**Background**

A company that services machining and press lines in its customers' halls builds its own handling equipment. Its fitters move steel tool parts between benches and machines all day. They need a hand-guided, air-balanced manipulator that travels along a floor track. It will build 40 a year.

**Goals**

- Carry 20 kg anywhere in the workspace. Parts weigh the same within a batch; the weight may change between batches.
- Reach at least 1.8 m from the slewing axis to the axis on which the part turns.
- Pick up and set down oily steel parts with a flat top of at least 200 x 100 mm, 0.55 to 1.0 m above the floor.
- Swing at least 300 degrees, turn the part at least 270 degrees, and keep it level while it rises.
- Need no more than 50 N of hand force to raise or lower at 0.3 m/s.
- Drive itself at least 1.5 m between stations, on floors that fall up to 2%.

**Constraints**

- Dry indoor halls with compressed air at 0.55 to 0.7 MPa and no electricity at the machines.
- If the air fails, the part must not fall, the arm must not sink and the base must not roll.
- The part may be let go only when it rests on something.
- The base fits within 1.0 x 1.6 m, nothing stands above 2.0 m, and the whole weighs at most 800 kg.
- Pallet trucks cross the track, so it rises no more than 10 mm.
- It must not tip, even when it pulls on a stuck part at full reach.
- Either end of the moving base must stop before it crushes a foot, ankle or shin.
- End stops take a 100 N push at the handles.
- Pneumatics to ISO 4414.

**Design reasoning**

**Lifting without feeling the weight**

The 50 N hand force decides how the load goes up. A carriage on a mast is the obvious layout. At 1.8 m, 20 kg of load, about 29 kg of tool and a 23 kg forearm put some 1.1 kN m on it. Over a 300 mm carriage that is 3.7 kN on each guide. Even rollers with a friction of 0.01 would cost the hand 70 N. A rope balancer needs a structure above the 2.0 m limit.

I choose a short parallelogram arm, 630 mm between pins, and a level forearm of 1,212 mm that swings at an elbow. With 153 mm from fork pin to elbow, the reach is 1,995 mm. The arm moves from 30 degrees down to 35 up. A flat link 90 mm under the arm keeps the forearm level.

One air cylinder carries the weight. Its rear pin sits 162 mm under the arm pivot and its rod pushes on lugs near the fork, so it lies almost parallel to the arm. Its lever then shrinks with the cosine of the arm angle, as the load's does. The ratio of the two stays between 160 and 164 mm over the whole lift, so one pressure balances every height to about 1%.

The loaded arm needs about 0.60 kN m. On 162 mm and a 100 mm bore that is 0.47 MPa, under the 0.55 MPa that the hall guarantees. An 80 mm bore would need 0.74 MPa. The stroke is 174 mm. Nuts on a threaded rod end the drop, and a polyurethane ring in the cylinder ends the rise.

**Three upright joints, turned by hand**

At full reach the slew joint sees about 1.4 kN m. Its 55 mm spindle with a 25 mm bore has a section modulus of 15.6 cm³, so about 90 MPa in S355. It turns in two 32011 taper bearings. The elbow post, 45 mm with a 22 mm bore, sees 0.73 kN m and 87 MPa in two 32009 bearings. The wrist hangs on a 35 mm shaft in two 7207 bearings. All three are hollow for air lines. The 139.7 x 6 mm column reaches about 30 MPa beside its 80 mm hand hole.

The joints need no motors, only parking brakes. Two calipers on the 305 mm slew disc hold 2 x 2 x 0.35 x 1,870 N x 0.141 m = 369 N m at 0.6 MPa. A travel stop at 1.3 m/s² asks about 190 N m. One caliper on the elbow's 255 mm disc holds 152 N m against 95.

**Staying upright on one rail**

Two rails would have to lie parallel within the 2 mm play of the wheel grooves, on floors that I don't know. I use one flat rail, 35 x 5 mm, with two flanged wheels over it. Two polyurethane wheels run on the bare floor 772 mm away.

The hard case is the stuck part. At 0.7 MPa the cylinder gives 5.5 kN, or 1.4 kN at the fork. Less the arm's own weight, about 0.65 kN pulls on the part. With the overhanging weight this makes some 1.9 kN m about the wheel line. The trolley, column and head, about 585 kg on 0.385 m, answer with 2.2 kN m. The two ballast plates and the keel plate, 125 kg together, supply 0.51 of that, more than the whole margin. With the magnet turned outward, the same pull bends the slew spindle with about 2.4 kN m and the elbow post with 1.4 kN m. That is 155 and 165 MPa, about half the yield strength of S355.

**Driving on air**

Starting takes an estimated 240 N, and a 2% fall adds 140 N. A driven steel rail wheel carries about 1.7 kN and grips with perhaps 0.15, so 250 N: too little. I press a separate 150 mm polyurethane wheel onto the floor. A 63 mm cylinder at 0.5 MPa gives 1,560 N on half the wheel's lever; with the carrier's weight that makes about 850 N.

The carrier pivots only 26 mm above the floor. A 600 N pull then changes the wheel load by 600 x 26/170 = 92 N. A pivot at axle height would take off 265 N and leave too little grip for 600 N. The air motor's rated 45 N m gives those 600 N.

Throttles hold the speed to 0.15 m/s. Two spring-applied shoe brakes of 45 N m stop 700 kg at 1.3 m/s²: 9 mm, or 10 down a 2% fall, plus 15 mm if the valves take 0.1 s. Hinged stainless skirts switch the drive off when they are pushed in.

**Holding and letting go**

A vacuum cup loses the part with the air, and an electromagnet needs current. A switched permanent magnet of 1,200 N holds six times the load and keeps it with no supply. A vane actuator turns its spindle through a 2:1 belt.

The cylinder pressure tells whether the part or the arm is supported. Hanging, even the bare tool needs 0.37 MPa. On release the arm sinks slowly, and only below 0.33 MPa does a sensing valve permit the magnet to switch off. A blocking valve in the cylinder port traps its air if the supply fails.

A 16 mm hose from a spring reel feeds the trolley. An eight-core loom follows the levelling link, loops under the elbow, rises through the post and runs inside the forearm to a rotary union at the wrist.

**Making forty a year**

Nothing at this volume carries tooling. Plates are laser- or plasma-cut, tubes sawn, hubs and pins turned, and frames welded from S235 and S355. Bearing seats are bored and pin holes reamed after welding, because welding moves them. Pivot pins are hardened 42CrMo4. The cylinder's barrel, heads and piston are turned aluminium. Only the faceted elbow cover is sintered from PA12, which needs no mould.

The deck takes keel, ballast, column, drive and wheels first. The slew joint is built with the head and bolted to the column with eight M10. Cylinder, arm, forearm, wrist and tool follow. For service, the bleed valve lowers the arm and empties the cylinder before anything is unpinned; shutting off the supply alone leaves it charged, as its gauge shows.

**What holds and what doesn't**

- **Reach and angles:** met, with 1,995 mm (1,881 with the arm fully up), 337 degrees of swing and 335 at the wrist. The part stays level by the parallelogram.
- **Heights:** met. The magnet face goes from 450 to 1,126 mm; release works from about 475 mm.
- **Payload:** met on the stresses above. The loaded pressure is set for one part, so each new batch needs the regulator reset.
- **Parts:** the magnet face, 138 x 76 mm, fits the smallest top. A part with a hole under the magnet's middle must be taken off centre, or its sensor misses it. The 1,200 N is a rating for thick, clean, flat steel; the hold on oily, thin or rough tops has to be measured.
- **Hand force:** to be tested. I estimate 7 N from air flow and up to 10 N from the changing lever, before friction.
- **Travel and slope:** met, with 1,750 mm on a 3 m rail and 600 N (550 at 0.55 MPa) against 380, on a dry floor with a friction of 0.8. The rail has no end stops of its own, and with none at all the trolley could run off. So a steel angle 100 mm high stands on the floor beyond each end, where each customer has to confirm that no pallet truck crosses, and pushes the skirt in. At that height the skirt gives 37 mm once its valves have switched, and the trolley stops in 25. Even with the skirt right in, the rail wheel is still about 19 mm short of the rail's end.
- **Size:** met for the base and the rail, with 885 x 1,412 mm, 1,766 mm at the highest and a 5 mm rail. Missed for the hose: the 16 mm hose that lies beside the rail in front of the trolley is higher than the 10 mm allowed, so pallet trucks must cross behind it until a groove in the floor takes it. The groove's size, and each customer's leave to cut it, have to be settled.
- **Mass:** planned at 599 kg; my sum of the pieces is nearer 680 kg. Either passes; the first one gets weighed.
- **Tipping:** met with the 680 kg of my sum, to be tested; at 599 kg almost nothing would be left of the margin. A regulator locked at 0.5 MPa must cap the signal to the cylinder's relay, not the supply, which has to pass 0.52 MPa before the arm starts: the pull drops to 1.0 - 0.75 = 0.25 kN, and the 1.9 kN m to about 1.3. Its place among the cabinet's valves and tubes has to be worked out. The 0.47 MPa for 20 kg rests on estimated weights, so the first one must show that 0.5 is enough. Over a corner one wheel can unload, and the front rail wheel carries little while the drive wheel is down. It could leave the rail, so a valve must bar travel unless the arm is folded in over the base; how it senses that has to be worked out.
- **Air failure:** the part, the arm's height and the trolley hold, the last with 900 N of brake against 140, with leakage to be tested. The slew and elbow brakes last only as long as the 5 l receiver, and the wrist brake lets go. On a 2% fall the arm can then swing with 28 N m, so slew and elbow need calipers closed by springs, strong enough for the 190 and 95 N m of a travel stop. Their room under the receiver is to be checked, and the brake valve has to work the other way round, with air to free them.
- **Release only on a support:** built into the circuit for a part that is set down, to be tested. Missed if the forearm or the tool beam lands on something while the part hangs, as the pressure then falls too. A second valve, between magnet and drop post, must feel the part push up; its design is open.
- **Crushing:** met on paper for feet and ankles while both braked wheels grip: a skirt still gives 37 mm at 100 mm height against 25 mm of stopping, 15 of them yet to be timed. With one wheel unloaded it takes 40 mm down a 2% fall, so this too needs the arm folded in. Missed for shins: near its top hinge the skirt gives only about 5 mm. There the low speed and the hold-to-run control are the protection. That isn't enough: each skirt must slide straight in, by 37 mm at every height, which lengthens the base by up to 2 x 37 = 74 mm, to 1,486 of the 1,600 mm allowed. Its guides, and valves that switch wherever it is hit, have to be worked out.
- **End stops:** met for a steady 100 N at the elbow: 158 N m on 57.5 mm is 2.7 kN, or 35 MPa at the foot of the steel block. On the lift it adds 0.7 kN to the stop rod, but with the cylinder bled some 6 kN rest there, and the rod's M12 bolt has to be worked out for that. The slew and wrist stop rings have to hold about 236 and 37 N m by the friction of their clamps alone, which is to be tested, as is a hard swing into any stop.
- **ISO 4414:** lockable shut-off, gauge and bleed valve are in; the assessment is to be done.

Six changes aren't in the model below yet: the cap on the relay's signal, the spring-closed calipers, the straight-sliding skirts, the groove for the hose, the bar on travel and the second release valve. I won't release it without them.

design.py (build123d, millimetres) builds the pieces and their assembly, and ends with product, the parts list, where each made piece names the folder of its shop programs. Its other words: bodies: what moves as one, the first standing still; joins: how the copies of a body hold; joints: a tree, each at 0 in the pose drawn; stops: copies that meet at the end of a range; loops: pins that close a linkage; couples: gears, screws, belts and cables; followers: pushed along until they touch; cables: drawn only; order: each copy with the way it comes from, and how far; show: about six seconds of the product at work; stands: false if it is held, hung or bolted down; mounted: what a wall, door or bench holds; carries: the load of its use; yearly: how many are made in a year; spec: the ratings, loads, sizes and flows of such a product; drives: what moves each axis; tools: tool points with their payload. Part 1 of 6:

FILE: design.py
"""Air-balanced manipulator for 20 kg on a floor-rail trolley, with a switched lifting magnet."""

import functools
import math

from build123d import *


SLEW, LIFT, ELBOW, WRIST = -120, -1.5, 87, -24
LIFT_DOWN, LIFT_UP, ELBOW_SWING = -30, 35, 150

# Bearing seats, so much under the outer ring: M7 in the wheels, P7 in the arm and in the upright joints
WHEEL_SEAT, SMALL_SEAT, LARGE_SEAT = 0.015, 0.03, 0.04

# Rail and trolley
RAIL_X, RAIL_W, RAIL_T, RAIL_START = -385, 35, 5, -1660
RAIL_LENGTH = 3000
RAIL_HOLES = (50, 650, 1250, 1850, 2450, 2950)
FLOOR_STOP_X, FLOOR_STOP_H, FLOOR_STOP_T, FLOOR_STOP_FACES = -250, 100, 10, (-1660, 1508)  # they meet the skirts 6 mm past each end of the travel
DECK_Z, DECK_T, DECK_HALF, DECK_FRONT, DECK_REAR = 30, 30, 434, -646, 544
DECK_TOP = DECK_Z + DECK_T
KEEL_AT, KEEL_W, KEEL_L, KEEL_T = (90, -165), 480, 600, 20  # ballast against tipping over the rail, and for the front guide wheel
KEEL_SCREWS = [(KEEL_AT[0] + x, KEEL_AT[1] + y) for x in (-190, 190) for y in (-180, 180)]
AXLE_Y, AXLE_Z, AXLE_D, AXLE_IN, AXLE_SHOULDER = 425, 100, 30, 130, 362
WHEEL_W, WHEEL_BEARING_W, WHEEL_POCKET_X, WHEEL_POCKET_HALF = 50, 15, 338, 98
BLOCK_X, BLOCK_T, BLOCK_L, BLOCK_H, BLOCK_BOLT_Y = (150, 312), 25, 80, 70, 28
SIDE_T, SIDE_BOTTOM, SIDE_TOP, SIDE_SCREW_Y = 4, 20, 130, (-620, -200, 90, 533)
SKIRT_FRONT, SKIRT_REAR, SKIRT_W, SKIRT_H, SKIRT_T = -744, 642, 880, 140, 2
SKIRT_LEAD, SKIRT_SWING = 10, 38  # a skirt hangs ahead of its hinges; its lower edge gives 85 mm after its valves have switched
ROD_D, ROD_Z, HOSE_X, HOSE_D, NOTCH_R = 10, 155, -345, 16, 14
BRACKET_X, BRACKET_T, BRACKET_FOOT = 262, 5, ((24, 116), (24, 148))
HINGE_W, HINGE_H, HINGE_NOSE, HINGE_SCREWS, HINGE_OIL_HOLES = 30, 20, 8, (18, 32), (8, 22)
CAM_R, CAM_LIFT, CAM_RAMP, CAM_T, PLUNGER_STROKE = 70, 3, 30, 10, 3.5
BUMPER_NOSE, BUMPER_W, BUMPER_SCREWS, BUMPER_PORTS = CAM_R - CAM_LIFT, 16, (31, 49), (30, 46)
SHEAVE_Y, SHEAVE_Z, SHEAVE_R, SHEAVE_W = -314, 72, 62, 24  # the radius is that of the hose's middle
GUIDE_X, GUIDE_BAR, GUIDE_FRONT, GUIDE_REAR, GUIDE_T = -315, 25, -350, -236, 5
GUIDE_BOLTS, GUIDE_TUBES, GUIDE_TUBE_D, GUIDE_TUBE_WALL = ((-301, -338), (-301, -262)), ((-355, 165), (-321, 165)), 14, 2
DECK_CLIP, PLINTH_CLIP, CLIP_SCREW = (322, -30), (200, -30), 16
BRAKE_X, BRAKE_Y, BRAKE_BOLTS = 387, 262, ((-15, -34), (15, -34))
REEL_X, REEL_Y, REEL_Z, REEL_D, REEL_W, HOSE_COIL_D = -352, -85, 380, 364, 95, 328
POST_X, POST_Y, POST_TOP, POST_PLATE_T = -326, 130, 474, 10
REEL_BOLTS = [(x, z) for x in (-42, 42) for z in (-78, 78)]
POST_BOLTS = [(x, y) for x in (-50, 50) for y in (-40, 40)]

# Friction drive
DRIVE_HALF, DRIVE_PLATE_T, SWING_HALF, SWING_T = 47, 8, 40, 6
DRIVE_Y, DRIVE_D, DRIVE_W, DRIVE_SHAFT_D = -570, 150, 78, 18
PRESS_Y, PRESS_TOP, PRESS_PIN, PRESS_PIN_D = -485, 422, 139, 16
FOOT_Y, FOOT_H, FOOT_BOLTS = -350, 40, (-15, 15)
SWING_Y, SWING_Z, SWING_LOBE, SWING_SLOT_END = -400, 26, 16, -380  # the carrier swings about an axis near the floor, so that the wheel's pull hardly lifts it
SWING_SHAFT_D, SWING_END_D, SWING_HUB_D, SWING_BUSH_D, SWING_BUSH_L = 16, 12, 25, 18, 15
MOTOR_PCD, MOTOR_SPIGOT, MOTOR_L, MOTOR_PORTS = 72, 24, 139, ((22, -12), (22, 12))

# Column
PLINTH, BALLAST_T, BALLASTS, FOOT_T = 510, 20, 2, 30
PLINTH_BOLTS = [(x, y) for x in (-225, 225) for y in (-215, 215)]
COLUMN_BASE = DECK_TOP + BALLASTS * BALLAST_T + FOOT_T
COLUMN_D, COLUMN_WALL, COLUMN_TOP = 139.7, 6, 608
HAND_HOLE_D, HAND_HOLE_Z = 80, 490
FLANGE_D, FLANGE_T, FLANGE_PCD = 200, 15, 172
GUSSET_T, GUSSET_REACH, GUSSET_H = 10, 222, 320
BOX_Y, BOX_Z, BOX_W, BOX_H, BOX_DEPTH = -100, 400, 174, 220, 100
BOX_SCREWS = [(x, y) for x in (-18, 18) for y in (-78, 78)]
BOX_BASE, BOX_FLOOR, BOX_WALL, BOX_BRACKET_T, BOX_WAY_D, BOX_GROMMET_D, BOX_ENTRY_Z = 85, 4, 2.5, 5, 24, 30, 65
BOX_LID_SCREWS = [(x, y) for x in (-76, 76) for y in (-99, 99)]

# Slew joint
NECK_D, NECK_BOTTOM, NECK_TOP, NECK_PCD = 110, 540, 745, 100
SLEW_LOWER, SLEW_UPPER, SLEW_SHAFT_D = 585, 710, 55  # shoulders of the two 32011 cups
CARRIER_T, SLEW_DISC_D, SLEW_DISC_PCD, DISC_T = 5, 305, 226, 4
SLEW_DISC_Z = NECK_TOP + CARRIER_T + DISC_T / 2
RING_T, RING_GAP, RING_SLIT, RING_LUG_T, SLEW_RING_Z, SLEW_TAB, SLEW_TAB_HALF = 3, 16, 4, 10, 657, 180, 14
SLEW_RING_D, SLEW_RING_TURN, SLEW_RING_SLIT = 140, 197, 108
STRIKER_D, STRIKER_R, STRIKER_TURN = 30, 171, 216
SLEW_CALIPERS = (180, 260)
CALIPER_HALF, CALIPER_HOLES, CALIPER_HOLE_Z, CALIPER_TAB_T, PAD_GAP = 35, (-38, 28), 20, 10, 0.6
UNION_PCD, UNION_PIN_D, SPINDLE_BORE, AIR_BORE = 62, 4, 25, 18.5
UNION_SLOT, UNION_PIN_IN = (4.5, 10), 7  # width and length of the slot for a union's drive pin, and how far the pin stands in it
SPINDLE_END, SLEW_PIN_AT, SLEW_SLOT_DEPTH, WRIST_SLOT_DEPTH = NECK_BOTTOM + 8, (-21, 0), 12, 9
TAB_WASHER_T, KEYWAY_DEPTH, SHIELD_T = 1.25, 4, 0.3  # MB washers and their keyways to DIN 5406, and Nilos rings
SLEW_KEYWAY, ELBOW_KEYWAY, WRIST_KEYWAY = (9, 19), (7, 44), (7, 15)  # width and length

# Head
HEAD_Z, HEAD_BASE_T, HEAD_TOP = 793, 15, 1225
HEAD_FLOOR = HEAD_Z + HEAD_BASE_T
HEAD_HALF, HEAD_SIDE_T, HEAD_FRONT, HEAD_REAR, HEAD_WALL_T = 120, 10, 58, -52, 8
HEAD_INNER = HEAD_HALF - HEAD_SIDE_T
EDGE_BREAK = 0.4  # on cut edges that a hand meets
PIVOT_Z, LINK_DROP, CYLINDER_DROP, PIN_D, BOSS_T, END_WASHER_T = 1178, 90, 162, 25, 5, 7
TANK_X, TANK_Y, TANK_Z, TANK_D, TANK_H, TANK_BOLTS = 25, -198, 828, 130, 438, (860, 1130)
CABINET_Z, CABINET_W, CABINET_H, CABINET_DEPTH, SHEET_T = 1052, 230, 356, 128, 2
CABINET_SCREWS = [(x, y) for x in (-102, 102) for y in (-140, 150)]
DOOR_SCREWS, DOOR_SCREW_Z, GROMMET_D, CLINCH_D = (-80, 80), CABINET_DEPTH - 11, 14, 5.4
CABINET_OUTLET, OUTLET_D, CABINET_INLETS = (0, -106), 44, ((-141, 64), (45, 40))
FILTER_AT, FILTER_SCREWS, FILTER_SEAT = (-32, 100), ((-44, 26), (14, -26)), 45
FILTER_MODULE, PILOT_AT = 62, (100, 40)

# The valves of each box: their part in the circuit, their kind, and their place on its plate
VALVE_PLATE_T, VALVE_H = 6, 25
BOX_UNITS = {"travel": ("Travel valve", 0, -48), "shuttle": ("Shuttle valve", 52, 0), "press": ("Press regulator", -46, 48), "drive": ("Drive valve", 38, 48)}
CABINET_UNITS = {"main": ("Supply block", 52, -146), "timer": ("Timer valve", -52, -152), "supply ready": ("Ready valve", -68, -125), "receiver ready": ("Ready valve", 66, -112),
                 "dump": ("Dump valve", -68, -96), "check": ("Check valve", 70, -85), "brake": ("Brake valve", -60, -59), "held": ("Supply block", 54, -45),
                 "junction": ("Tube junction", -50, -20), "throttle": ("Lift throttle", 60, 2), "sensor": ("Load sensing valve", -66, 17), "lowering": ("Lowering valve", -46, 55),
                 "relay": ("Flow relay", 56, 53), "selector": ("Selector valve", -56, 95), "floor": ("Back-pressure valve", 52, 96),
                 "empty": ("Precision regulator", -48, 137), "loaded": ("Precision regulator", 48, 137)}
TOOL_BOX_UNITS = {"junction": ("Tube junction", -38, 0), "grip": ("Grip valve", -45, -42), "brake": ("Logic valve", 24, 68), "timer": ("Timer valve", 28, -72)}
PILOT_UNIT = {"pilot": ("Pilot valve", 0, 0)}
THROTTLE_PORTS, RELAY_EXHAUST, FLOOR_EXHAUST = ((-22, 11), (22, 11)), (30, 15), (19, 0)  # the exhausts of the travel valve, the relay and the back-pressure valve

# Arm, levelling link and stop rod
ARM_LENGTH, ARM_D, ARM_WALL, ARM_OVERHANG, HUB_D, FORK_HALF, SHIM_T = 630, 88.9, 4, 38, 60, 52, 1
EYE_X, EYE_Z, EYE_PIN_D, LUG_HALF, LUG_T = 594, -138, 20, 30, 8
LINK_Y, LINK_T, LINK_PLAY, LINK_TIES, LOOM_D = -62, 20, 0.6, (220, 470), 14
STOP_X, STOP_Y, STOP_Z, STOP_LUG_T = 100, 103, 1001, 6
ROOT_SEAT, FORK_SEAT = (half - SHIM_T - SHIELD_T - 15 for half in (HEAD_INNER, FORK_HALF))  # the shoulders of the 32005 cups
CONE_SPACER_D, CONE_SPACER_BORE = 32, 26
LIFT_CAM_R, LIFT_CAM_LEAD, DISC_CAM_T = 46, 7, 8  # the lobe of the lift cam begins so many degrees above the lower stop

# Balance cylinder, along its own axis from the rear pin
BORE, BARREL_D, CAP_W, CAP_T, TIE_AT = 100, 110, 116, 10, 46
REAR_CAP, BARREL_START, BARREL_END, FRONT_CAP, NOSE_END = 64, 104, 328, 346, 402
SPIGOT, PISTON_T, PISTON_BACK, PISTON_ROD_D, ROD_END_L = 10, 23, 397, 30, 77  # inside sizes
EAR_HALF, EAR_T, CYLINDER_HUB = 30, 10, 82
BUFFER_D, BUFFER_T = 50, 12
ROD_SEAL_D, ROD_SEAL_DEPTH, LEAD_IN, LEAD_ANGLE = 22.2, 1.5, 2.5, 20  # the recess of the rod's face seal, and the barrel's lead-ins
PORT_SEAT, PORT_SEAT_D, SERVICE_SEAT, SERVICE_SEAT_D, SERVICE_PORT_AT, SEAL_T = 53, 26, 50, 18, 13, 2  # the spot faces of the rear head, from its axis

# Elbow, from the fork pin
FORK_T, FORK_FRONT, FORK_TOP, FORK_BOTTOM = 8, 82, 52, -115
FORK_FRONT_T, FORK_RIB_T, FORK_BOLTS = 10, 10, [(y, z) for z in (28, -98) for y in (-28, 28)]
LEVEL_SHIM_T, LINK_WASHER_T, STUD_HEAD_T = 1, 1.5, 2.5
ELBOW_BACK = FORK_FRONT + LEVEL_SHIM_T
ELBOW_X, BACK_T, JACK_AT, JACK_T = 153, 12, (49, -45), 10
ELBOW_D, ELBOW_TOP, ELBOW_BOTTOM, ELBOW_UPPER, ELBOW_LOWER = 90, 62, -92, 34, -70
RIB_T, RIB_Z, COVER_FRONT, COVER_HALF, COVER_T = 12, (40, -52), 220, 65, 3
ELBOW_DISC_D, ELBOW_DISC_Z, ELBOW_DISC_PCD, DISC_FLANGE_T, ELBOW_TAB_T = 255, 69, 176, 6, 20
FORK_SIDE_SCREWS = ((10, 38), (30, 38))
ELBOW_STOP_R, ELBOW_STOP_L, ELBOW_STOP_T, ELBOW_STOP_TOP, ELBOW_BUFFER, ELBOW_BUFFER_FLOOR = 57.5, 22, 15, 69.5, 14, 4  # under the brake disc, behind the axis
STOP_GUARD_D, STOP_GUARD_WALL, STOP_GUARD_H, DOG_R, DOG_T = 152.4, 2.9, 17, 47, 15

# Forearm, from the elbow axis at the height of the fork pin
FOREARM, FOREARM_Z, FOREARM_D, PADDING_D, PADDING_START = 1212, 130, 82, 92, 85
POST_D, POST_HEAD, POST_END, ELBOW_SHAFT_D, FOREARM_END, WRIST_Z = 80, 183, -130, 45, 1076, 185

# Wrist, from the top of its housing
WRIST_PLATE_T, WRIST_PLATE_R, WRIST_FLANGE_D, WRIST_PCD, WRIST_BOLT_TURN = 10, 75, 148, 126, 40
FOREARM_END_T, WRIST_GUSSET_T, WRIST_FLARE = 8, 6, 13
WRIST_UPPER, WRIST_LOWER, WRIST_BOTTOM, WRIST_BEARING_W = -82, -122, -139, 17
WRIST_SHAFT_D, WRIST_SHAFT_TOP, WRIST_PIN_AT = 35, WRIST_UPPER + WRIST_BEARING_W + 11, (-14, 0)
WRIST_MOUTH_D, WRIST_MOUTH_L, WRIST_TUBES_PCD = 24, 12, 19
WRIST_CALIPER_HALF, WRIST_CALIPER_HOLES = 22, (-12, 34)
WRIST_NECK_D, WRIST_RING_Z, WRIST_TAB, WRIST_TAB_HALF = 84, -110, 112, 9
WRIST_RING_D, WRIST_RING_TURN, WRIST_RING_SLIT = 112, 272, 160
COLLAR_D, COLLAR_H, COLLAR_PCD, WRIST_DISC_D = 125, 28, 104, 182
COLLAR_SCREWS, COLLAR_SCREW_Z = (15, 135, 255), 18
GUARD_TOP, GUARD_T, GUARD_SCREW = 42, 1.5, (-34, -14)

# Tool, from the wrist axis at the middle of the beam
TOOL_DROP, BEAM, BEAM_WALL, BEAM_REAR, DROP_X = 316, 50, 3, -298, 100
PLATFORM_Z, PLATFORM_T, TRIM_PIVOT, TRIM_SCREWS, CHEEK_T = 58, 8, -9, (-68, 65), 8
CHEEK_HOLES = ((-40, 47), (-4, 47), (7, 23))
CHEEK_Y, SLEEVE_L = BEAM / 2 + 1, BEAM + 1.6  # the cheeks clear the painted beam, and their bolts draw them onto its sleeves
SOCKET_D, SOCKET_TOP, SOCKET_SCREWS, SHANK_D = 65, 132, (90, 119), 45
LEVER_T, LEVER_R, LEVER_POST_D, LEVER_DOG = 15, 108, 21, 7
V_T, V_FOOT, V_SCREW = 6, ((43, 60), (43, 100)), (82, 104)
DROP_END, DROP_FLANGE_T, DROP_BOLTS = -167, 8, ((18, -35), (-18, 35))
MAGNET_TOP, MAGNET_PLATE_T, MAGNET_BOTTOM, MAGNET_REAR, MAGNET_FRONT, MAGNET_HALF = -213, 10, -282, 25, 163, 38
MAGNET_SCREWS = ((55, -15), (55, 15), (DROP_X, 0))
WEIGHT_X, WEIGHT_T, WEIGHTS, WEIGHT_SCREWS = 151, 20, 5, (-22, 22)
SPINDLE_Z, UPRIGHT_T, UPRIGHT_TOP = -250, 10, -112
BELT_X, BELT_GUARD_X = -6, -10
BELT_CENTRES, BELT_TAKE_UP, SPINDLE_CAM_R, SPINDLE_CAM_BORE, SPINDLE_CAM_LOBE = 83.8, 3, 23, 10.2, (165, 186)
POLE_GAP_W, POLE_GAP_H, FEELER_D, FEELER_PLAY, FEELER_BEND, FEELER_Z, FEELER_DIP = 16, 12, 4, 0.2, 8, -273, 11
FEELER_L, FEELER_ARM, FEELER_SWING, PART_VALVE_X, PART_VALVE_SCREWS = 72, 49, 7, 48, ((26, -9), (26, 9))
FEELER_X, FEELER_Y = MAGNET_REAR - (FEELER_D + FEELER_PLAY) / 2, MAGNET_HALF + BUMPER_W / 2
ACTUATOR_Z = SPINDLE_Z + BELT_CENTRES
UPRIGHT_SCREWS, ACTUATOR_SCREWS = ((-29, -265), (29, -265)), ((-22, ACTUATOR_Z + 34), (22, ACTUATOR_Z + 34))
BELT_GUARD_SCREWS = ((-1, -208), (-1, -258), (1, -130), (1, -208))  # side and height
PULLEY_D, PULLEY_W, KEY_TOP = (28, 56), 11, 6.2  # 18 and 36 teeth of 5 mm pitch
HANDLE_X, HANDLE_HALF, HANDLE_D, HANDLE_R, HANDLE_END, HANDLE_BOLTS = -312, 195, 22, 50, -270, ((-280, -13), (-280, 13))
BAR_X, BAR_Y, BAR_D, BAR_TOP = -248, 115, 20, 3
PENDANT_GLAND, LEVER_VALVE_SCREWS = (-26, -10), ((-30, -12), (-38, -30), (-24, -30))
PIVOT_SLEEVE_D, HANDLE_SLEEVE_D, SADDLE_SLEEVE_D = 18, 12, 10
TOOL_BOX_X, TOOL_BOX_L, TOOL_BOX_W, TOOL_BOX_H, TOOL_BOX_Z = -228, 190, 250, 123, 55
SADDLE_X, SADDLE_SCREWS = -195, [(x, y) for x in (-20, 20) for y in (-31, 31)]
TOOL_BOX_PILLARS, TOOL_PLATE_SCREWS = ((-50, -105), (-50, 105)), ((-70, 32), (-12, -76), (-12, 76))
TOOL_BOX_OUTLETS, LOOM_INLET, LOOM_INLET_D = ((-58, 80), (79, 52)), (78, 20), 20
PERMIT_AT, PERMIT_PORTS = (-73, 67), {"1": -13, "2": 0, "12": 13}
PERMIT_SCREWS, TOOL_BOX_VENTS = [(PERMIT_AT[0] + y, PERMIT_AT[1]) for y in (-15, 15)], ((27, 114), (39, 114))
SIDE_ELBOW_AT, FRONT_ELBOW_AT, ENTRY_D = (-18, 24), (40, 53), 20.4
SIDE_SPARES, FRONT_SPARE = ((18, 24), (54, 24)), (10, 24)
CLIP_X, CLIP_Z = 93, (-30, -135)
INLINE_AT, INLINE_L = (74, -72, -184), 28

# Turns that lay a piece's own z along an axis
PX, NX, PY, NY, DOWN = Rot(0, 90, 0), Rot(0, -90, 0), Rot(-90, 0, 0), Rot(90, 0, 0), Rot(180, 0, 0)
YZ, ZY = Plane.YZ.location, Plane((0, 0, 0), (0, -1, 0), (-1, 0, 0)).location
HALF_TURN = Rot(0, 0, 180)
BELOW, ABOVE = (Align.CENTER, Align.CENTER, Align.MAX), (Align.CENTER, Align.CENTER, Align.MIN)
G18, G14, G38 = 9.73, 13.16, 16.66  # the pipe threads G1/8, G1/4 and G3/8, ISO 228
PITCH = {3: 0.5, 4: 0.7, 5: 0.8, 6: 1, 8: 1.25, G18: 0.907, 10: 1.5, 12: 1.75, G14: 1.337, 16: 2, G38: 1.337, 20: 2.5}
CLEAR = {3: 3.4, 4: 4.5, 5: 5.5, 6: 6.6, 8: 9, 10: 11, 12: 13.5, 16: 17.5}
TAP_DRILL = {3: 2.5, 4: 3.3, 5: 4.2, 6: 5, 8: 6.8, G18: 8.8, 10: 8.5, 12: 10.2, G14: 11.8, 16: 14, G38: 15.25}


def polar(r, turn):
    return r * math.cos(math.radians(turn)), r * math.sin(math.radians(turn))


def circle(pcd, count, start=0, z=0):
    return [(*polar(pcd / 2, start + 360 * k / count), z) for k in range(count)]


def at(points, z=0):
    return [Pos(p[0], p[1], z) for p in points]


# The frames of the links
HEAD = Rot(0, 0, SLEW)
ARM = HEAD * Pos(0, 0, PIVOT_Z) * Rot(0, -LIFT, 0)
LINK = HEAD * Pos(0, 0, PIVOT_Z - LINK_DROP) * Rot(0, -LIFT, 0)
FORK = ARM * Pos(ARM_LENGTH, 0, 0) * Rot(0, LIFT, 0)
FORE = FORK * Pos(ELBOW_X, 0, 0) * Rot(0, 0, ELBOW)
HAND = FORE * Pos(FOREARM, 0, WRIST_Z)
TOOL = HAND * Rot(0, 0, WRIST) * Pos(0, 0, -TOOL_DROP)


def strut(x, z, pin, lift):
    """Length and slope of the line from a pin on the head to the point (x, z) of the arm."""
    reach = complex(x, z) * complex(*polar(1, lift)) + complex(0, PIVOT_Z) - complex(*pin)
    return abs(reach), math.degrees(math.atan2(reach.imag, reach.real))


cylinder_line = functools.partial(strut, EYE_X, EYE_Z, (0, PIVOT_Z - CYLINDER_DROP))
stop_line = functools.partial(strut, STOP_X, 0, (STOP_X, STOP_Z))
CYLINDER = HEAD * Pos(0, 0, PIVOT_Z - CYLINDER_DROP) * Rot(0, -cylinder_line(LIFT)[1], 0)
PISTON = CYLINDER * Pos(cylinder_line(LIFT)[0], 0, 0)
TRUNNION = HEAD * Pos(STOP_X, STOP_Y, STOP_Z) * Rot(0, 90 - stop_line(LIFT)[1], 0)
STOP_ROD = TRUNNION * Pos(0, 0, stop_line(LIFT)[0])
BUFFER_FACE = round(cylinder_line(LIFT_UP)[0] - PISTON_BACK + PISTON_T, 1)  # where the piston stands with the arm fully up


# ---------------------------------------------------------------- features


def outline(*corners):
    """A sketch through the corners (x, y); a third number is that corner's radius."""
    with BuildSketch() as sketch:
        Polygon(*[c[:2] for c in corners], align=None)
        for x, y, radius in (c for c in corners if len(c) == 3):
            fillet(sketch.vertices().sort_by_distance((x, y, 0))[0], radius)
    return sketch.sketch


def panel(x0, y0, x1, y1, radius=0):
    """A rectangular sketch between two corners."""
    return outline(*[(x, y, radius) if radius else (x, y) for x, y in ((x0, y0), (x1, y0), (x1, y1), (x0, y1))])


def half_section(*corners):
    """The half section of a turned piece through the corners (diameter, z); a third number is that corner's chamfer."""
    with BuildSketch() as sketch:
        Polygon(*[(c[0] / 2, c[1]) for c in corners], align=None)
        for d, z, size in (c for c in corners if len(c) == 3):
            chamfer(sketch.vertices().sort_by_distance((d / 2, z, 0))[0], size)
    return Plane.XZ * sketch.sketch


def pierce(d, *places):
    """Holes right through."""
    with Locations(*places):
        Hole(d / 2)


def drill(d, depth, *places, point=False):
    """Holes that run from each place along its -z; a blind one ends in the drill's point."""
    with Locations(*places):
        Cylinder(d / 2, depth, align=BELOW, mode=Mode.SUBTRACT)
        if point:
            with Locations((0, 0, -depth)):
                Cone(0, d / 2, 0.3 * d, align=BELOW, mode=Mode.SUBTRACT)


def tap(d, depth, *places):
    """Blind tapped holes, drilled three pitches deeper than the thread."""
    drill(TAP_DRILL[d], depth + 3 * PITCH[d], *places, point=True)
    drill(d, depth, *places)


def countersink(d, *places):
    """Seats for ISO 10642 heads."""
    with Locations(*places):
        Cone(0, 1.12 * d, 1.12 * d, align=BELOW, mode=Mode.SUBTRACT)


def brush(part, by, chosen=lambda edge: edge.length > 20):
    """Breaks the square edges of a cut piece that the tumbler can't take and the mill can't hold; it is done by hand. The blank is the piece with no break."""
    if not by:
        return
    square = []
    for edge in part.edges().filter_by(lambda e: chosen(e) and not e.is_closed):
        a, *_, b = [face.normal_at(edge @ 0.5) for face in part.faces() if edge in face.edges()]
        if abs(a.dot(b)) < 0.1 and not any(part.part.is_inside(edge @ 0.5 + 0.5 * out - 0.1 * back) for out, back in ((a, b), (b, a))):  # neither a hollow corner nor a seam
            square.append(edge)
    chamfer(square, by)


def end_slot(d, end, size, depth, turn=0):
    """A slot in the side of a shaft of diameter d, so many degrees from +x; it runs out of the shaft's end."""
    width, length = size
    with BuildSketch(Rot(0, 0, turn) * Pos(d / 2 - depth, 0, 0) * YZ) as slot:
        with Locations((0, end)):
            SlotOverall(2 * length, width, rotation=90)
    extrude(slot.sketch, depth + 1, mode=Mode.SUBTRACT)


def flange(a, b, t, leg, angle=90, wider=0, relief=0, radius=0):
    """Folds a flange up from the edge a to b of a sheet that lies on z = 0, left of that edge; the inside radius is t, unless one is given."""
    inset, centre = relief * (Vector(*b) - Vector(*a)).normalized(), t + (radius or t)
    start, along = Vector(*a) + inset, Vector(*b) - Vector(*a) - 2 * inset
    out = along.cross(Vector(0, 0, 1))
    revolve(Plane(start, along, out) * panel(0, 0, along.length, t), Axis(start + Vector(0, 0, centre), -along), angle)
    tip = Plane(start, out, -along) * Pos(0, centre) * Rot(0, 0, angle) * Pos(0, -centre, wider)
    extrude(tip * panel(0, 0, leg, t), along.length + 2 * wider, dir=along)


def tray(length, width, height, t):
    """A folded tray, centred on the origin, with closed corners; two walls end under the bends of its lid."""
    x, y = length / 2 - 2 * t, width / 2 - 2 * t
    extrude(panel(-x, -y, x, y), t)
    for s in (1, -1):
        flange((-s * x, -s * y), (s * x, -s * y), t, height - 3 * t, wider=2 * t)
        flange((s * x, -s * y), (s * x, s * y), t, height - 2 * t, wider=t - 0.2)


def sleeve(outside, inside, length, edge=0):
    """A ring or tube standing on z = 0."""
    corners = [(inside, 0), (outside, 0), (outside, length), (inside, length)]
    with BuildPart() as part:
        revolve(half_section(*[(*c, edge) if edge and c[0] else c for c in corners]), Axis.Z)
    return part.part


def box_tube(width, height, wall, length):
    with BuildPart() as part:
        with BuildSketch():
            RectangleRounded(width, height, 2 * wall)
            RectangleRounded(width - 2 * wall, height - 2 * wall, wall, mode=Mode.SUBTRACT)
        extrude(amount=length)
    return part.part


def pivot_pin(d, length, screw):
    """A pin with a tapped hole at each end, centred on the origin."""
    with BuildPart() as part:
        revolve(half_section((0, -length / 2), (d - 0.02, -length / 2, 1), (d - 0.02, length / 2, 1), (0, length / 2)), Axis.Z)
        tap(screw, 2 * screw, Pos(0, 0, length / 2), DOWN * Pos(0, 0, length / 2))
    return part.part


def end_washer(d, screw):
    """A washer for a countersunk screw."""
    with BuildPart() as part:
        revolve(half_section((CLEAR[screw], 0), (d, 0), (d, END_WASHER_T, 2), (CLEAR[screw], END_WASHER_T)), Axis.Z)
        countersink(screw, (0, 0, END_WASHER_T))
    return part.part


def disc_cam(base, bore, start, end, screw, turn):
    """A cam for a roller valve, with its lobe between two angles; a set screw at the angle turn holds it where it is timed."""
    top, ramp = base + CAM_LIFT, math.degrees(CAM_LIFT / math.tan(math.radians(CAM_RAMP)) / base)
    with BuildPart() as part:
        with BuildSketch():
            with BuildLine():
                CenterArc((0, 0), top, start, end - start)
                Line(polar(top, end), polar(base, end + ramp))
                CenterArc((0, 0), base, end + ramp, 360 + start - end - 2 * ramp)
                Line(polar(base, start - ramp), polar(top, start))
            make_face()
        extrude(amount=DISC_CAM_T)
        pierce(bore, (0, 0))
        drill(screw, base, cam_screw(base + 1, turn))
    return part.part


def cam_screw(r, turn):
    return Rot(0, 0, turn) * Pos(r, 0, DISC_CAM_T / 2) * PX


def ring_plate(neck, outside, tab, half, slit):
    """One of the two plates of a stop ring: a slit collar with ears for its lugs, and a tab along x."""
    ear = RING_SLIT / 2 + RING_LUG_T + 3
    with BuildPart() as part:
        with BuildSketch():
            Circle(outside / 2)
            add(outline((outside / 4, -0.43 * outside), (tab, -half), (tab, half), (outside / 4, 0.43 * outside)))
            with Locations(Rot(0, 0, slit)):
                add(panel(0, -ear, neck / 2 + RING_GAP + 2, ear))
                add(panel(0, -RING_SLIT / 2, outside, RING_SLIT / 2), mode=Mode.SUBTRACT)
            Circle(neck / 2 + 0.1, mode=Mode.SUBTRACT)
        extrude(amount=RING_T)
    return part.part


def ring_lugs(neck, slit):
    """The places of a stop ring's lugs, back to back across its slit."""
    return [Rot(0, 0, slit) * Pos((neck + RING_GAP + 1) / 2, s * RING_SLIT / 2, RING_T + RING_GAP / 2) * way for s, way in ((-1, NY), (1, PY))]


def port_row(size, pitch, y, labels, x=0):
    """A row of ports of one thread, with its middle at (x, y)."""
    labels = labels.split()
    return {label: (x + pitch * (k - (len(labels) - 1) / 2), y, size) for k, label in enumerate(labels)}


# Length, width, the knob's diameter and height, and the ports. These have their ISO 11727 numbers: 1 and 3 in, 2 and 4 out, 12 and 14 the pilots that open 2 and 4.
# A letter marks a further fitting on the same way; exhausts with a silencer and plugged ports are left out
FITTING = {5: (10, 12), G18: (13, 14), G14: (17, 16), G38: (21, 20)}
VALVES = {
    "Supply block": (84, 44, None, port_row(G14, 21, 11, "a b c") | port_row(G14, 21, -11, "d e f")),
    "Tube junction": (96, 38, None, port_row(5, 12, 12, "loaded run-b free-b free", -8) | port_row(5, 12, 0, "run supply-c forward reverse", -8)
                      | port_row(5, 12, -12, "lower supply-b supply permit", -8) | port_row(G14, 0, 0, "loom", 27)),
    "Travel valve": (120, 44, None, port_row(G14, 0, 11, "1") | port_row(G14, 22, -11, "2 4") | port_row(G18, 80, -9, "12 14") | port_row(G18, 80, 9, "12b 14b")),
    "Shuttle valve": (56, 24, None, port_row(5, 12, 0, "1 2 3")),
    "Press regulator": (72, 44, (30, 60), port_row(G14, 54, 13, "1 2") | port_row(G14, 0, -13, "1b", -27)),
    "Drive valve": (88, 34, None, port_row(G18, 32, 8, "1 14", 8) | port_row(G18, 16, -8, "2 4b 4c 4")),
    "Dump valve": (84, 34, None, port_row(G14, 42, 0, "2 1") | port_row(5, 0, 0, "12")),
    "Check valve": (64, 30, None, port_row(G14, 22, 0, "1 2")),
    "Brake valve": (76, 34, None, port_row(G18, 32, 8, "12 1") | port_row(G18, 16, -8, "2 2b 2c")),
    "Precision regulator": (72, 44, (38, 88), port_row(G18, 54, -13, "2 1")),
    "Selector valve": (64, 34, None, port_row(G18, 18, 8, "3 1") | port_row(G18, 18, -8, "12 2")),
    "Flow relay": (88, 52, (38, 70), port_row(G38, 0, -15, "2", -30) | port_row(G38, 0, -15, "1", 30) | port_row(G18, 0, 15, "12", -30)),
    "Lift throttle": (72, 44, (16, 50), port_row(G14, 0, 13, "2", -27) | port_row(G14, 0, -13, "1", 27) | port_row(G18, 0, -13, "1b", -27)),
    "Lowering valve": (88, 40, None, port_row(G38, 44, -8, "1 2") | port_row(5, 44, 13, "2b 12") | port_row(G18, 0, 8, "3")),
    "Back-pressure valve": (80, 26, (14, 45), port_row(G18, 0, 0, "1", -19)),
    "Load sensing valve": (56, 30, None, port_row(5, 12, -7, "1 1b 2") | port_row(5, 12, 7, "12b 12")),
    "Ready valve": (56, 18, None, port_row(5, 12, 0, "2 1 12")),
    "Pilot valve": (56, 18, None, port_row(5, 12, 0, "2 1 12")),
    "Grip valve": (76, 34, None, port_row(G18, 18, 8, "14 1 12") | port_row(G18, 18, -8, "4 2")),
    "Logic valve": (64, 34, None, port_row(G18, 18, -8, "14 1") | port_row(G18, 0, 8, "2")),
    "Timer valve": (64, 30, (14, 45), port_row(5, 30, 0, "1 2"))}


def valve_holes(kind):
    return [s * (VALVES[kind][0] / 2 - 6) for s in (-1, 1)]


def valve_plate(blank, units, screws, size, *ways):
    """A plate that is tapped for the valves of one box; it keeps clear of each grommet in the box's floor."""
    with BuildPart() as part:
        extrude(blank, VALVE_PLATE_T)
        pierce(4, *[(x + s, y) for kind, x, y in units.values() for s in valve_holes(kind)])
        pierce(CLEAR[size], *screws)
        for d, way in ways:
            pierce(d + 12, way)
    return part.part


# ---------------------------------------------------------------- rail and trolley

CORNERS = [(sx, sy) for sy in (-1, 1) for sx in (-1, 1)]
BLOCKS = [(sx * x, sy * AXLE_Y) for sx, sy in CORNERS for x in BLOCK_X] + [(DRIVE_HALF + DRIVE_PLATE_T + BLOCK_T / 2, -AXLE_Y)]
SKIRTS = [Pos(0, SKIRT_FRONT, 0), Pos(0, SKIRT_REAR, 0) * HALF_TURN]
BRACKETS = [skirt * Pos(s * BRACKET_X - BRACKET_T / 2, 0, 0) for skirt in SKIRTS for s in (-1, 1)]
BRAKES = [Pos(BRAKE_X, 0, DECK_TOP) * turn * Pos(0, BRAKE_Y, 0) for turn in (Pos(), HALF_TURN)]
POST_FOOT = Pos(POST_X, POST_Y + POST_PLATE_T + 20, DECK_TOP)
DECK_M8 = [b * p for b in BRACKETS for p in at(BRACKET_FOOT)] + [b * p for b in BRAKES for p in at(BRAKE_BOLTS, -DECK_TOP)] + at(GUIDE_BOLTS)


def swung(behind, below):
    """Where a point of a skirt, given from its hinge, stands when the skirt is pushed right in."""
    point = complex(behind, -below) * complex(*polar(1, SKIRT_SWING))
    return point.real, ROD_Z + point.imag


def make_rail():
    with BuildPart() as part:
        half = RAIL_W / 2  # both ends are mitred to meet the next length
        extrude(outline((-half, 0), (half, RAIL_W), (half, RAIL_LENGTH + RAIL_W), (-half, RAIL_LENGTH)), RAIL_T)
        pierce(CLEAR[6], *[(0, y) for y in RAIL_HOLES])
        countersink(6, *[(0, y, RAIL_T) for y in RAIL_HOLES])
        brush(part, EDGE_BREAK, lambda edge: RAIL_W < edge.length < 2 * RAIL_W)
    return part.part


def make_floor_stop():
    h, t = FLOOR_STOP_H, FLOOR_STOP_T
    with BuildPart() as part:  # sawn from rolled angle; it pushes the skirt in, in front of a skirt bracket
        extrude(Plane.YZ * outline((0, 0), (0, h), (-t, h, 6), (-t, t, 12), (-h, t, 6), (-h, 0)), h / 2, both=True)
        pierce(CLEAR[10], (-30, -60), (30, -60))
    return part.part


def swing_slot():
    """Room for the drive plates and the carrier, where they reach down through the deck and the keel plate."""
    half = DRIVE_HALF + DRIVE_PLATE_T + 2
    return panel(-half, DRIVE_Y, half, SWING_SLOT_END, 4)


def make_deck():
    with BuildPart() as part:
        with BuildSketch():
            add(panel(-DECK_HALF, DECK_FRONT, DECK_HALF, DECK_REAR))
            with Locations(*[(sx * (WHEEL_POCKET_X + 100), sy * AXLE_Y) for sx, sy in CORNERS]):
                RectangleRounded(200, 2 * WHEEL_POCKET_HALF, 12, mode=Mode.SUBTRACT)
            add(outline((-205, DECK_FRONT), (70, DECK_FRONT), (70, PRESS_Y + 10, 8), (-205, PRESS_Y + 10, 20)), mode=Mode.SUBTRACT)  # room for the friction wheel
            add(swing_slot(), mode=Mode.SUBTRACT)
            add(panel(GUIDE_X - 35, SHEAVE_Y - 68, GUIDE_X + 3, GUIDE_REAR - 2, 6), mode=Mode.SUBTRACT)  # room for the hose sheave
            straight = [vertex for edge in edges().filter_by(GeomType.LINE) for vertex in edge.vertices()]
            fillet([vertex for vertex in vertices() if straight.count(vertex) == 2], 3)  # the sharp corners
        extrude(amount=DECK_T)
        bolts = [*at([(x, y + s * BLOCK_BOLT_Y) for x, y in BLOCKS for s in (-1, 1)]), *at([(0, FOOT_Y + y) for y in FOOT_BOLTS]), *[POST_FOOT * p for p in at(POST_BOLTS, -DECK_TOP)]]
        for d, places in ((10, bolts), (16, at(PLINTH_BOLTS))):
            pierce(d, *places)
            with Locations(*places):
                Cone(d / 2 + 0.5, 0, d / 2 + 0.5, align=ABOVE, mode=Mode.SUBTRACT)  # the open mouths underneath are countersunk
        tap(8, 18, *[Pos(0, 0, DECK_T) * p for p in DECK_M8])
        tap(10, 17, *[p * DOWN for p in at(KEEL_SCREWS)])
        tap(3, 6, (DECK_CLIP[0], DECK_CLIP[1] - CLIP_SCREW, DECK_T))
        tap(8, 16, *[Pos(s * DECK_HALF, y, DECK_T / 2) * way for s, way in ((1, PX), (-1, NX)) for y in SIDE_SCREW_Y])
    return part.part


def make_keel_plate():
    with BuildPart() as part:
        with BuildSketch():
            add(Pos(KEEL_AT) * panel(-KEEL_W / 2, -KEEL_L / 2, KEEL_W / 2, KEEL_L / 2, 20))
            add(swing_slot(), mode=Mode.SUBTRACT)
        extrude(amount=KEEL_T)
        pierce(CLEAR[10], *KEEL_SCREWS)
        countersink(10, *[p * DOWN for p in at(KEEL_SCREWS)])
    return part.part


def make_side_member():
    top, (reach, knee) = round(swung(8, 38)[0]), map(round, swung(8, 149))
    end = [(top, SIDE_TOP, 3), (reach, knee), (reach, SIDE_BOTTOM, 5)]
    with BuildPart() as part:  # its ends slope away under the swinging skirts
        extrude(outline(*[(SKIRT_FRONT + y, *rest) for y, *rest in end], *[(SKIRT_REAR - y, *rest) for y, *rest in end[::-1]]), SIDE_T)
        pierce(CLEAR[8], *[(y, DECK_Z + DECK_T / 2) for y in SIDE_SCREW_Y])
    return part.part


def make_axle_block():
    with BuildPart() as part:
        extrude(panel(-BLOCK_L / 2, 0, BLOCK_L / 2, BLOCK_H), BLOCK_T)
        pierce(AXLE_D, (0, AXLE_Z - DECK_TOP))
        pierce(CLEAR[10], *[Pos(s * BLOCK_BOLT_Y, BLOCK_H, BLOCK_T / 2) * PY for s in (-1, 1)])
        drill(10, BLOCK_H - AXLE_Z + DECK_TOP, Pos(0, BLOCK_H, BLOCK_T / 2) * PY)
    return part.part


def make_axle():
    body, end = AXLE_IN - AXLE_SHOULDER, WHEEL_W - 0.5
    with BuildPart() as part:  # the 25 mm seat takes two 6205 bearings
        revolve(half_section((0, body), (AXLE_D - 0.04, body, 1), (AXLE_D - 0.04, 0), (25, 0), (25, end, 1), (0, end)), Axis.Z)
        tap(10, 20, (0, 0, end))
    return part.part


def make_wheel_spacer():
    return sleeve(32, 25.2, WHEEL_W - 2 * WHEEL_BEARING_W, 0.3)


def make_rail_wheel():
    tread, rim, groove = 2 * (AXLE_Z - RAIL_T), 2 * AXLE_Z - 2, RAIL_W + 2
    inner = -RAIL_X - AXLE_SHOULDER - groove / 2
    near, far, seat = WHEEL_BEARING_W, WHEEL_W - WHEEL_BEARING_W, 52 - WHEEL_SEAT
    with BuildPart() as part:  # seats for two 6205 bearings
        revolve(half_section((seat, -17, 1), (tread, -17, 1), (tread, inner - 8), (rim, inner - 8, 1), (rim, inner, 1), (tread, inner),
                             (tread, inner + groove), (rim, inner + groove, 1), (rim, WHEEL_W + 1, 1), (seat, WHEEL_W + 1, 1),
                             (seat, far), (46, far), (46, near), (seat, near)), Axis.Z)
    return part.part


def make_pin_washer():
    return end_washer(33, 10)


def make_eye_washer():
    return end_washer(30, 8)


def make_skirt(edge_break=EDGE_BREAK):
    half, top, bottom = SKIRT_W / 2 - 2 * SKIRT_T, -ROD_D / 2 - 2 * SKIRT_T, -ROD_D / 2 - SKIRT_H
    fold, lip = bottom + 2 * SKIRT_T, -HOSE_X - NOTCH_R - 8
    inner = BRACKET_X + BRACKET_T / 2 - 0.5
    outer, relief = inner + HINGE_W + 1, top - 1
    with BuildPart() as part:
        with BuildSketch():
            add(panel(-half, bottom, half, top))
            with Locations(*[(s * HOSE_X, bottom) for s in (-1, 1)]):
                Circle(NOTCH_R, mode=Mode.SUBTRACT)
            add(panel(HOSE_X, bottom, -HOSE_X, fold), mode=Mode.SUBTRACT)
            for a, b in ((inner, outer), (half - 4, half), (-inner, -outer), (4 - half, -half)):
                add(panel(a, relief, b, top), mode=Mode.SUBTRACT)  # bend reliefs
        extrude(amount=SKIRT_T)
        flange((-lip, fold), (lip, fold), SKIRT_T, 10)  # stiffens the edge against a knock
        for a, b in ((half - 4, outer), (inner, -inner), (-outer, 4 - half)):
            flange((a, top), (b, top), SKIRT_T, 10)  # carries the rod, and leaves room for the hinges
        flange((half, bottom), (half, relief), SKIRT_T, 10)
        flange((-half, relief), (-half, bottom), SKIRT_T, 10)
        brush(part, edge_break, lambda edge: edge.length > 9)
    return part.part


def make_skirt_cam():
    back, (rise, run) = SKIRT_T - SKIRT_LEAD, polar(90, CAM_RAMP - 90)
    with BuildPart() as part:  # its ramp switches a bumper valve within 3 degrees, and its weight makes the skirt hang plumb
        with BuildSketch():
            add(outline((back, -14), (back, run - 2), (BUMPER_NOSE + rise, run - 2), (BUMPER_NOSE, -2), (BUMPER_NOSE - 1, 6), (25, 6), (10, -14)))
            Circle(CAM_R, mode=Mode.INTERSECT)
        extrude(amount=CAM_T)
    return part.part


def make_skirt_rod():
    return sleeve(ROD_D, 0, SKIRT_W)


def make_skirt_hinge():
    top = HINGE_H - HINGE_NOSE
    with BuildPart() as part:
        extrude(panel(-HINGE_NOSE, -HINGE_NOSE, 39, top), HINGE_W)
        pierce(ROD_D + 0.3, (0, 0))
        pierce(CLEAR[5], *[(x, 0) for x in HINGE_SCREWS])
        drill(4, top, *[Pos(0, top, z) * PY for z in HINGE_OIL_HOLES])
    return part.part

def make_skirt_bracket():
    heel, upper, lower = DECK_TOP + 2 * BRACKET_T, swung(SKIRT_T - SKIRT_LEAD, 30), swung(SKIRT_T - SKIRT_LEAD, 90)
    with BuildPart() as part:  # the skirt lands on its sloping edge at the end of its swing
        extrude(outline((102, heel), (162, heel), (162, 100, 10), (122, 235, 4), (95, 172, 10), (10, 168, 3), (10, 140), upper, lower, (102, lower[1])), BRACKET_T)
        flange((102, heel), (162, heel), BRACKET_T, 28)
        pierce(5, *[(y, ROD_Z) for y in HINGE_SCREWS])
        pierce(4, *[(BUMPER_NOSE + y, ROD_Z) for y in BUMPER_SCREWS])
        drill(CLEAR[8], BRACKET_T, *[Pos(y, DECK_TOP, x) * NY for x, y in BRACKET_FOOT])
    return part.part


def make_guide_block():
    with BuildPart() as part:
        extrude(panel(GUIDE_X, GUIDE_FRONT, GUIDE_X + GUIDE_BAR, GUIDE_REAR), GUIDE_BAR)
        pierce(CLEAR[8], *GUIDE_BOLTS)
        drill(10, GUIDE_BAR, Pos(GUIDE_X, SHEAVE_Y, SHEAVE_Z - DECK_TOP) * NX)  # for the sheave's shoulder screw
    return part.part


def make_guide_plate():
    (left, z), (right, _) = GUIDE_TUBES
    with BuildPart() as part:
        extrude(outline((GUIDE_X, DECK_TOP), (GUIDE_X + GUIDE_BAR, DECK_TOP), (GUIDE_X + GUIDE_BAR, 100, 20), (right + 12, z + 12, 8), (left - 12, z + 12, 8), (left - 12, z - 12, 8), (GUIDE_X, 100, 20)), GUIDE_T)
    return part.part


def make_guide_tube():
    return sleeve(GUIDE_TUBE_D, GUIDE_TUBE_D - 2 * GUIDE_TUBE_WALL, 70)


def make_reel_post():
    return box_tube(60, 40, 3, POST_TOP - DECK_TOP - POST_PLATE_T)


def make_reel_post_foot():
    with BuildPart() as part:
        extrude(panel(-65, -55, 65, 55, 10), POST_PLATE_T)
        pierce(CLEAR[10], *POST_BOLTS)
    return part.part


def make_reel_plate():
    with BuildPart() as part:
        extrude(panel(-56, -92, 56, 92, 8), POST_PLATE_T)
        pierce(10, *REEL_BOLTS)
    return part.part


# ---------------------------------------------------------------- friction drive


def make_drive_foot():
    with BuildPart() as part:
        Box(2 * DRIVE_HALF, 60, FOOT_H, align=ABOVE)
        pierce(CLEAR[10], *[(0, y) for y in FOOT_BOLTS])
        tap(10, 20, *[Pos(s * DRIVE_HALF, y, FOOT_H / 2) * way for s, way in ((1, PX), (-1, NX)) for y in FOOT_BOLTS])
    return part.part


def make_drive_plate():
    rear, bottom = SWING_Y + SWING_LOBE, SWING_Z - SWING_LOBE
    tab = [(SWING_Y - SWING_LOBE, bottom, 20), (rear, bottom, 12), (rear, DECK_TOP, 3)]  # carries the swing shaft
    with BuildPart() as part:
        extrude(outline((FOOT_Y + 35, DECK_TOP), (FOOT_Y + 35, 120, 30), (PRESS_Y + 18, PRESS_TOP + 20, 15), (PRESS_Y - 18, PRESS_TOP + 20, 15),
                        (-625, 140, 8), (-520, 140, 20), (PRESS_Y + 10, DECK_TOP), *tab), DRIVE_PLATE_T)
        pierce(AXLE_D + 0.2, (-AXLE_Y, AXLE_Z))
        pierce(SWING_END_D + 0.2, (SWING_Y, SWING_Z))
        pierce(PRESS_PIN_D + 0.2, (PRESS_Y, PRESS_TOP))
        pierce(CLEAR[10], *[(FOOT_Y + y, DECK_TOP + FOOT_H / 2) for y in FOOT_BOLTS])
    return part.part


def make_swing_arm():
    wheel, rear = (DRIVE_Y, DRIVE_D / 2), SWING_Y + SWING_LOBE
    with BuildPart() as part:  # it passes under the tie bar
        with BuildSketch():
            add(outline((DRIVE_Y, 40), (SWING_Y - SWING_LOBE, SWING_Z - SWING_LOBE), (rear, SWING_Z - SWING_LOBE, SWING_LOBE), (rear, 45, 15),
                        (PRESS_Y + 25, 75, 20), (PRESS_Y + 25, 154, 15), (PRESS_Y, 162, 20), (DRIVE_Y, 112)))
            with Locations(wheel):
                Circle(45)
        extrude(amount=SWING_T)
        pierce(SWING_BUSH_D + 1, (SWING_Y, SWING_Z))
        pierce(PRESS_PIN_D, (PRESS_Y, PRESS_PIN))
        pierce(MOTOR_SPIGOT, wheel)
        pierce(6, *[Pos(*wheel) * p for p in at(circle(MOTOR_PCD, 4, 45))])
    return part.part


def make_swing_hub():
    return sleeve(SWING_HUB_D, SWING_BUSH_D, 2 * SWING_HALF, 0.5)  # seats for two lined bushes


def make_swing_shaft():
    d, shoulder, end = SWING_SHAFT_D - 0.02, DRIVE_HALF - 0.3, DRIVE_HALF + DRIVE_PLATE_T
    half = [(d, shoulder, 0.5), (SWING_END_D, shoulder), (SWING_END_D, end, 1), (0, end)]
    with BuildPart() as part:  # its shoulders keep it between the drive plates
        revolve(half_section(*[(size, -z, *edge) for size, z, *edge in half[::-1]], *half), Axis.Z)
    return part.part


def make_tie_bar():
    return sleeve(AXLE_D - 0.04, 0, 144, 1)  # it runs through both drive plates, and the ninth block holds it down


def make_press_pin():
    return sleeve(PRESS_PIN_D + 0.03, 0, 2 * (SWING_HALF + SWING_T), 1)


def make_press_spacer():
    return sleeve(23, PRESS_PIN_D + 0.5, DRIVE_HALF - 8.5, 0.5)


# ---------------------------------------------------------------- column and slew joint

NECK_NIPPLE = Pos(0, NECK_D / 2, 696) * PY


def plinth_plate(t):
    with BuildPart() as part:
        extrude(panel(-PLINTH / 2, -PLINTH / 2, PLINTH / 2, PLINTH / 2, 35), t)
        pierce(CLEAR[16], *PLINTH_BOLTS)
        pierce(22, *circle(2 * PLINTH_BOLTS[0][0], 4))  # anchor holes of the floor-mounted version
    return part.part


def make_ballast_plate():
    return plinth_plate(BALLAST_T)


def make_column_foot():
    with BuildPart() as part:
        add(plinth_plate(FOOT_T))
        tap(3, 6, (PLINTH_CLIP[0], PLINTH_CLIP[1] - CLIP_SCREW, FOOT_T))
    return part.part


def make_column_tube():
    with BuildPart() as part:
        add(sleeve(COLUMN_D, COLUMN_D - 2 * COLUMN_WALL, COLUMN_TOP - COLUMN_BASE))
        drill(BOX_WAY_D, 12, Pos(0, -COLUMN_D / 2, BOX_Z - COLUMN_BASE) * NY)  # air tubes to the rotary union
        drill(HAND_HOLE_D, 25, Pos(0, COLUMN_D / 2, HAND_HOLE_Z - COLUMN_BASE) * PY)  # a hand reaches the union's fittings here
        chamfer(part.edges(Select.LAST).filter_by(GeomType.LINE, reverse=True), 0.25)  # scraped by hand
    return part.part


def make_column_gusset(edge_break=EDGE_BREAK):
    with BuildPart() as part:
        r = COLUMN_D / 2
        extrude(outline((r + 12, 0), (GUSSET_REACH, 0), (GUSSET_REACH, 20), (r + 18, GUSSET_H), (r, GUSSET_H), (r, 12)), GUSSET_T)
        brush(part, edge_break)
    return part.part


def slew_flange(bore):
    with BuildPart() as part:
        Cylinder(FLANGE_D / 2, FLANGE_T, align=ABOVE)
        pierce(bore, (0, 0))
        pierce(CLEAR[10], *circle(FLANGE_PCD, 8))
    return part.part


def make_column_flange():
    return slew_flange(NECK_D + 0.6)


def make_neck_flange():
    return slew_flange(NECK_D + 0.4)


def make_box_bracket():
    half, t = 32, BOX_BRACKET_T
    leg = -BOX_Y - 2 * t - math.sqrt((COLUMN_D / 2) ** 2 - (half + t) ** 2)
    with BuildPart() as part:
        extrude(panel(-half, -100, half, 100), t)
        flange((half, -100), (half, 100), t, leg)
        flange((-half, 100), (-half, -100), t, leg)
        pierce(5, *BOX_SCREWS)
        pierce(BOX_WAY_D, (0, 0))
    return part.part


def make_column_valve_plate():
    return valve_plate(panel(-82, -87, 82, 87, 4), BOX_UNITS, BOX_SCREWS, 5, (BOX_WAY_D, (0, 0)))


def make_slew_neck():
    seat = 90 - LARGE_SEAT
    with BuildPart() as part:  # seats for two 32011 cups and the lip seal
        revolve(half_section((seat, NECK_BOTTOM, 1), (NECK_D, NECK_BOTTOM, 0.5), (NECK_D, NECK_TOP, 0.5), (seat, NECK_TOP, 1),
                             (seat, SLEW_UPPER), (80, SLEW_UPPER), (80, SLEW_LOWER), (seat, SLEW_LOWER)), Axis.Z)
        tap(5, 12, *circle(NECK_PCD, 6, 0, NECK_TOP), *[p * DOWN for p in at(circle(NECK_PCD, 3), NECK_BOTTOM)])
        drill(6, 17, NECK_NIPPLE)
    return part.part


def make_slew_spindle():
    end, shoulder, d = SPINDLE_END, SLEW_UPPER + 23, SLEW_SHAFT_D
    with BuildPart() as part:  # M55 x 2 for the KM11 nut; the union's fittings stand in the counterbore
        revolve(half_section((32, end, 0.5), (d, end, 1.5), (d, shoulder), (70, shoulder, 1), (70, HEAD_Z), (d, HEAD_Z),
                             (d, HEAD_FLOOR + 8, 1), (SPINDLE_BORE, HEAD_FLOOR + 8, 1), (SPINDLE_BORE, end + 22), (32, end + 22)), Axis.Z)
        end_slot(d, end, SLEW_KEYWAY, KEYWAY_DEPTH)
        end_slot(d, end, UNION_SLOT, SLEW_SLOT_DEPTH, 180)  # the union's pin floats along this slot, so that it carries torque only
    return part.part


def make_neck_cap():
    with BuildPart() as part:
        Cylinder(NECK_D / 2, CARRIER_T, align=ABOVE)
        pierce(51, (0, 0))
        pierce(CLEAR[5], *circle(NECK_PCD, 3))
        pierce(5, *circle(UNION_PCD, 4, 45))
    return part.part


SLEW_DISC_BOLTS = circle(SLEW_DISC_PCD, 4, 30)
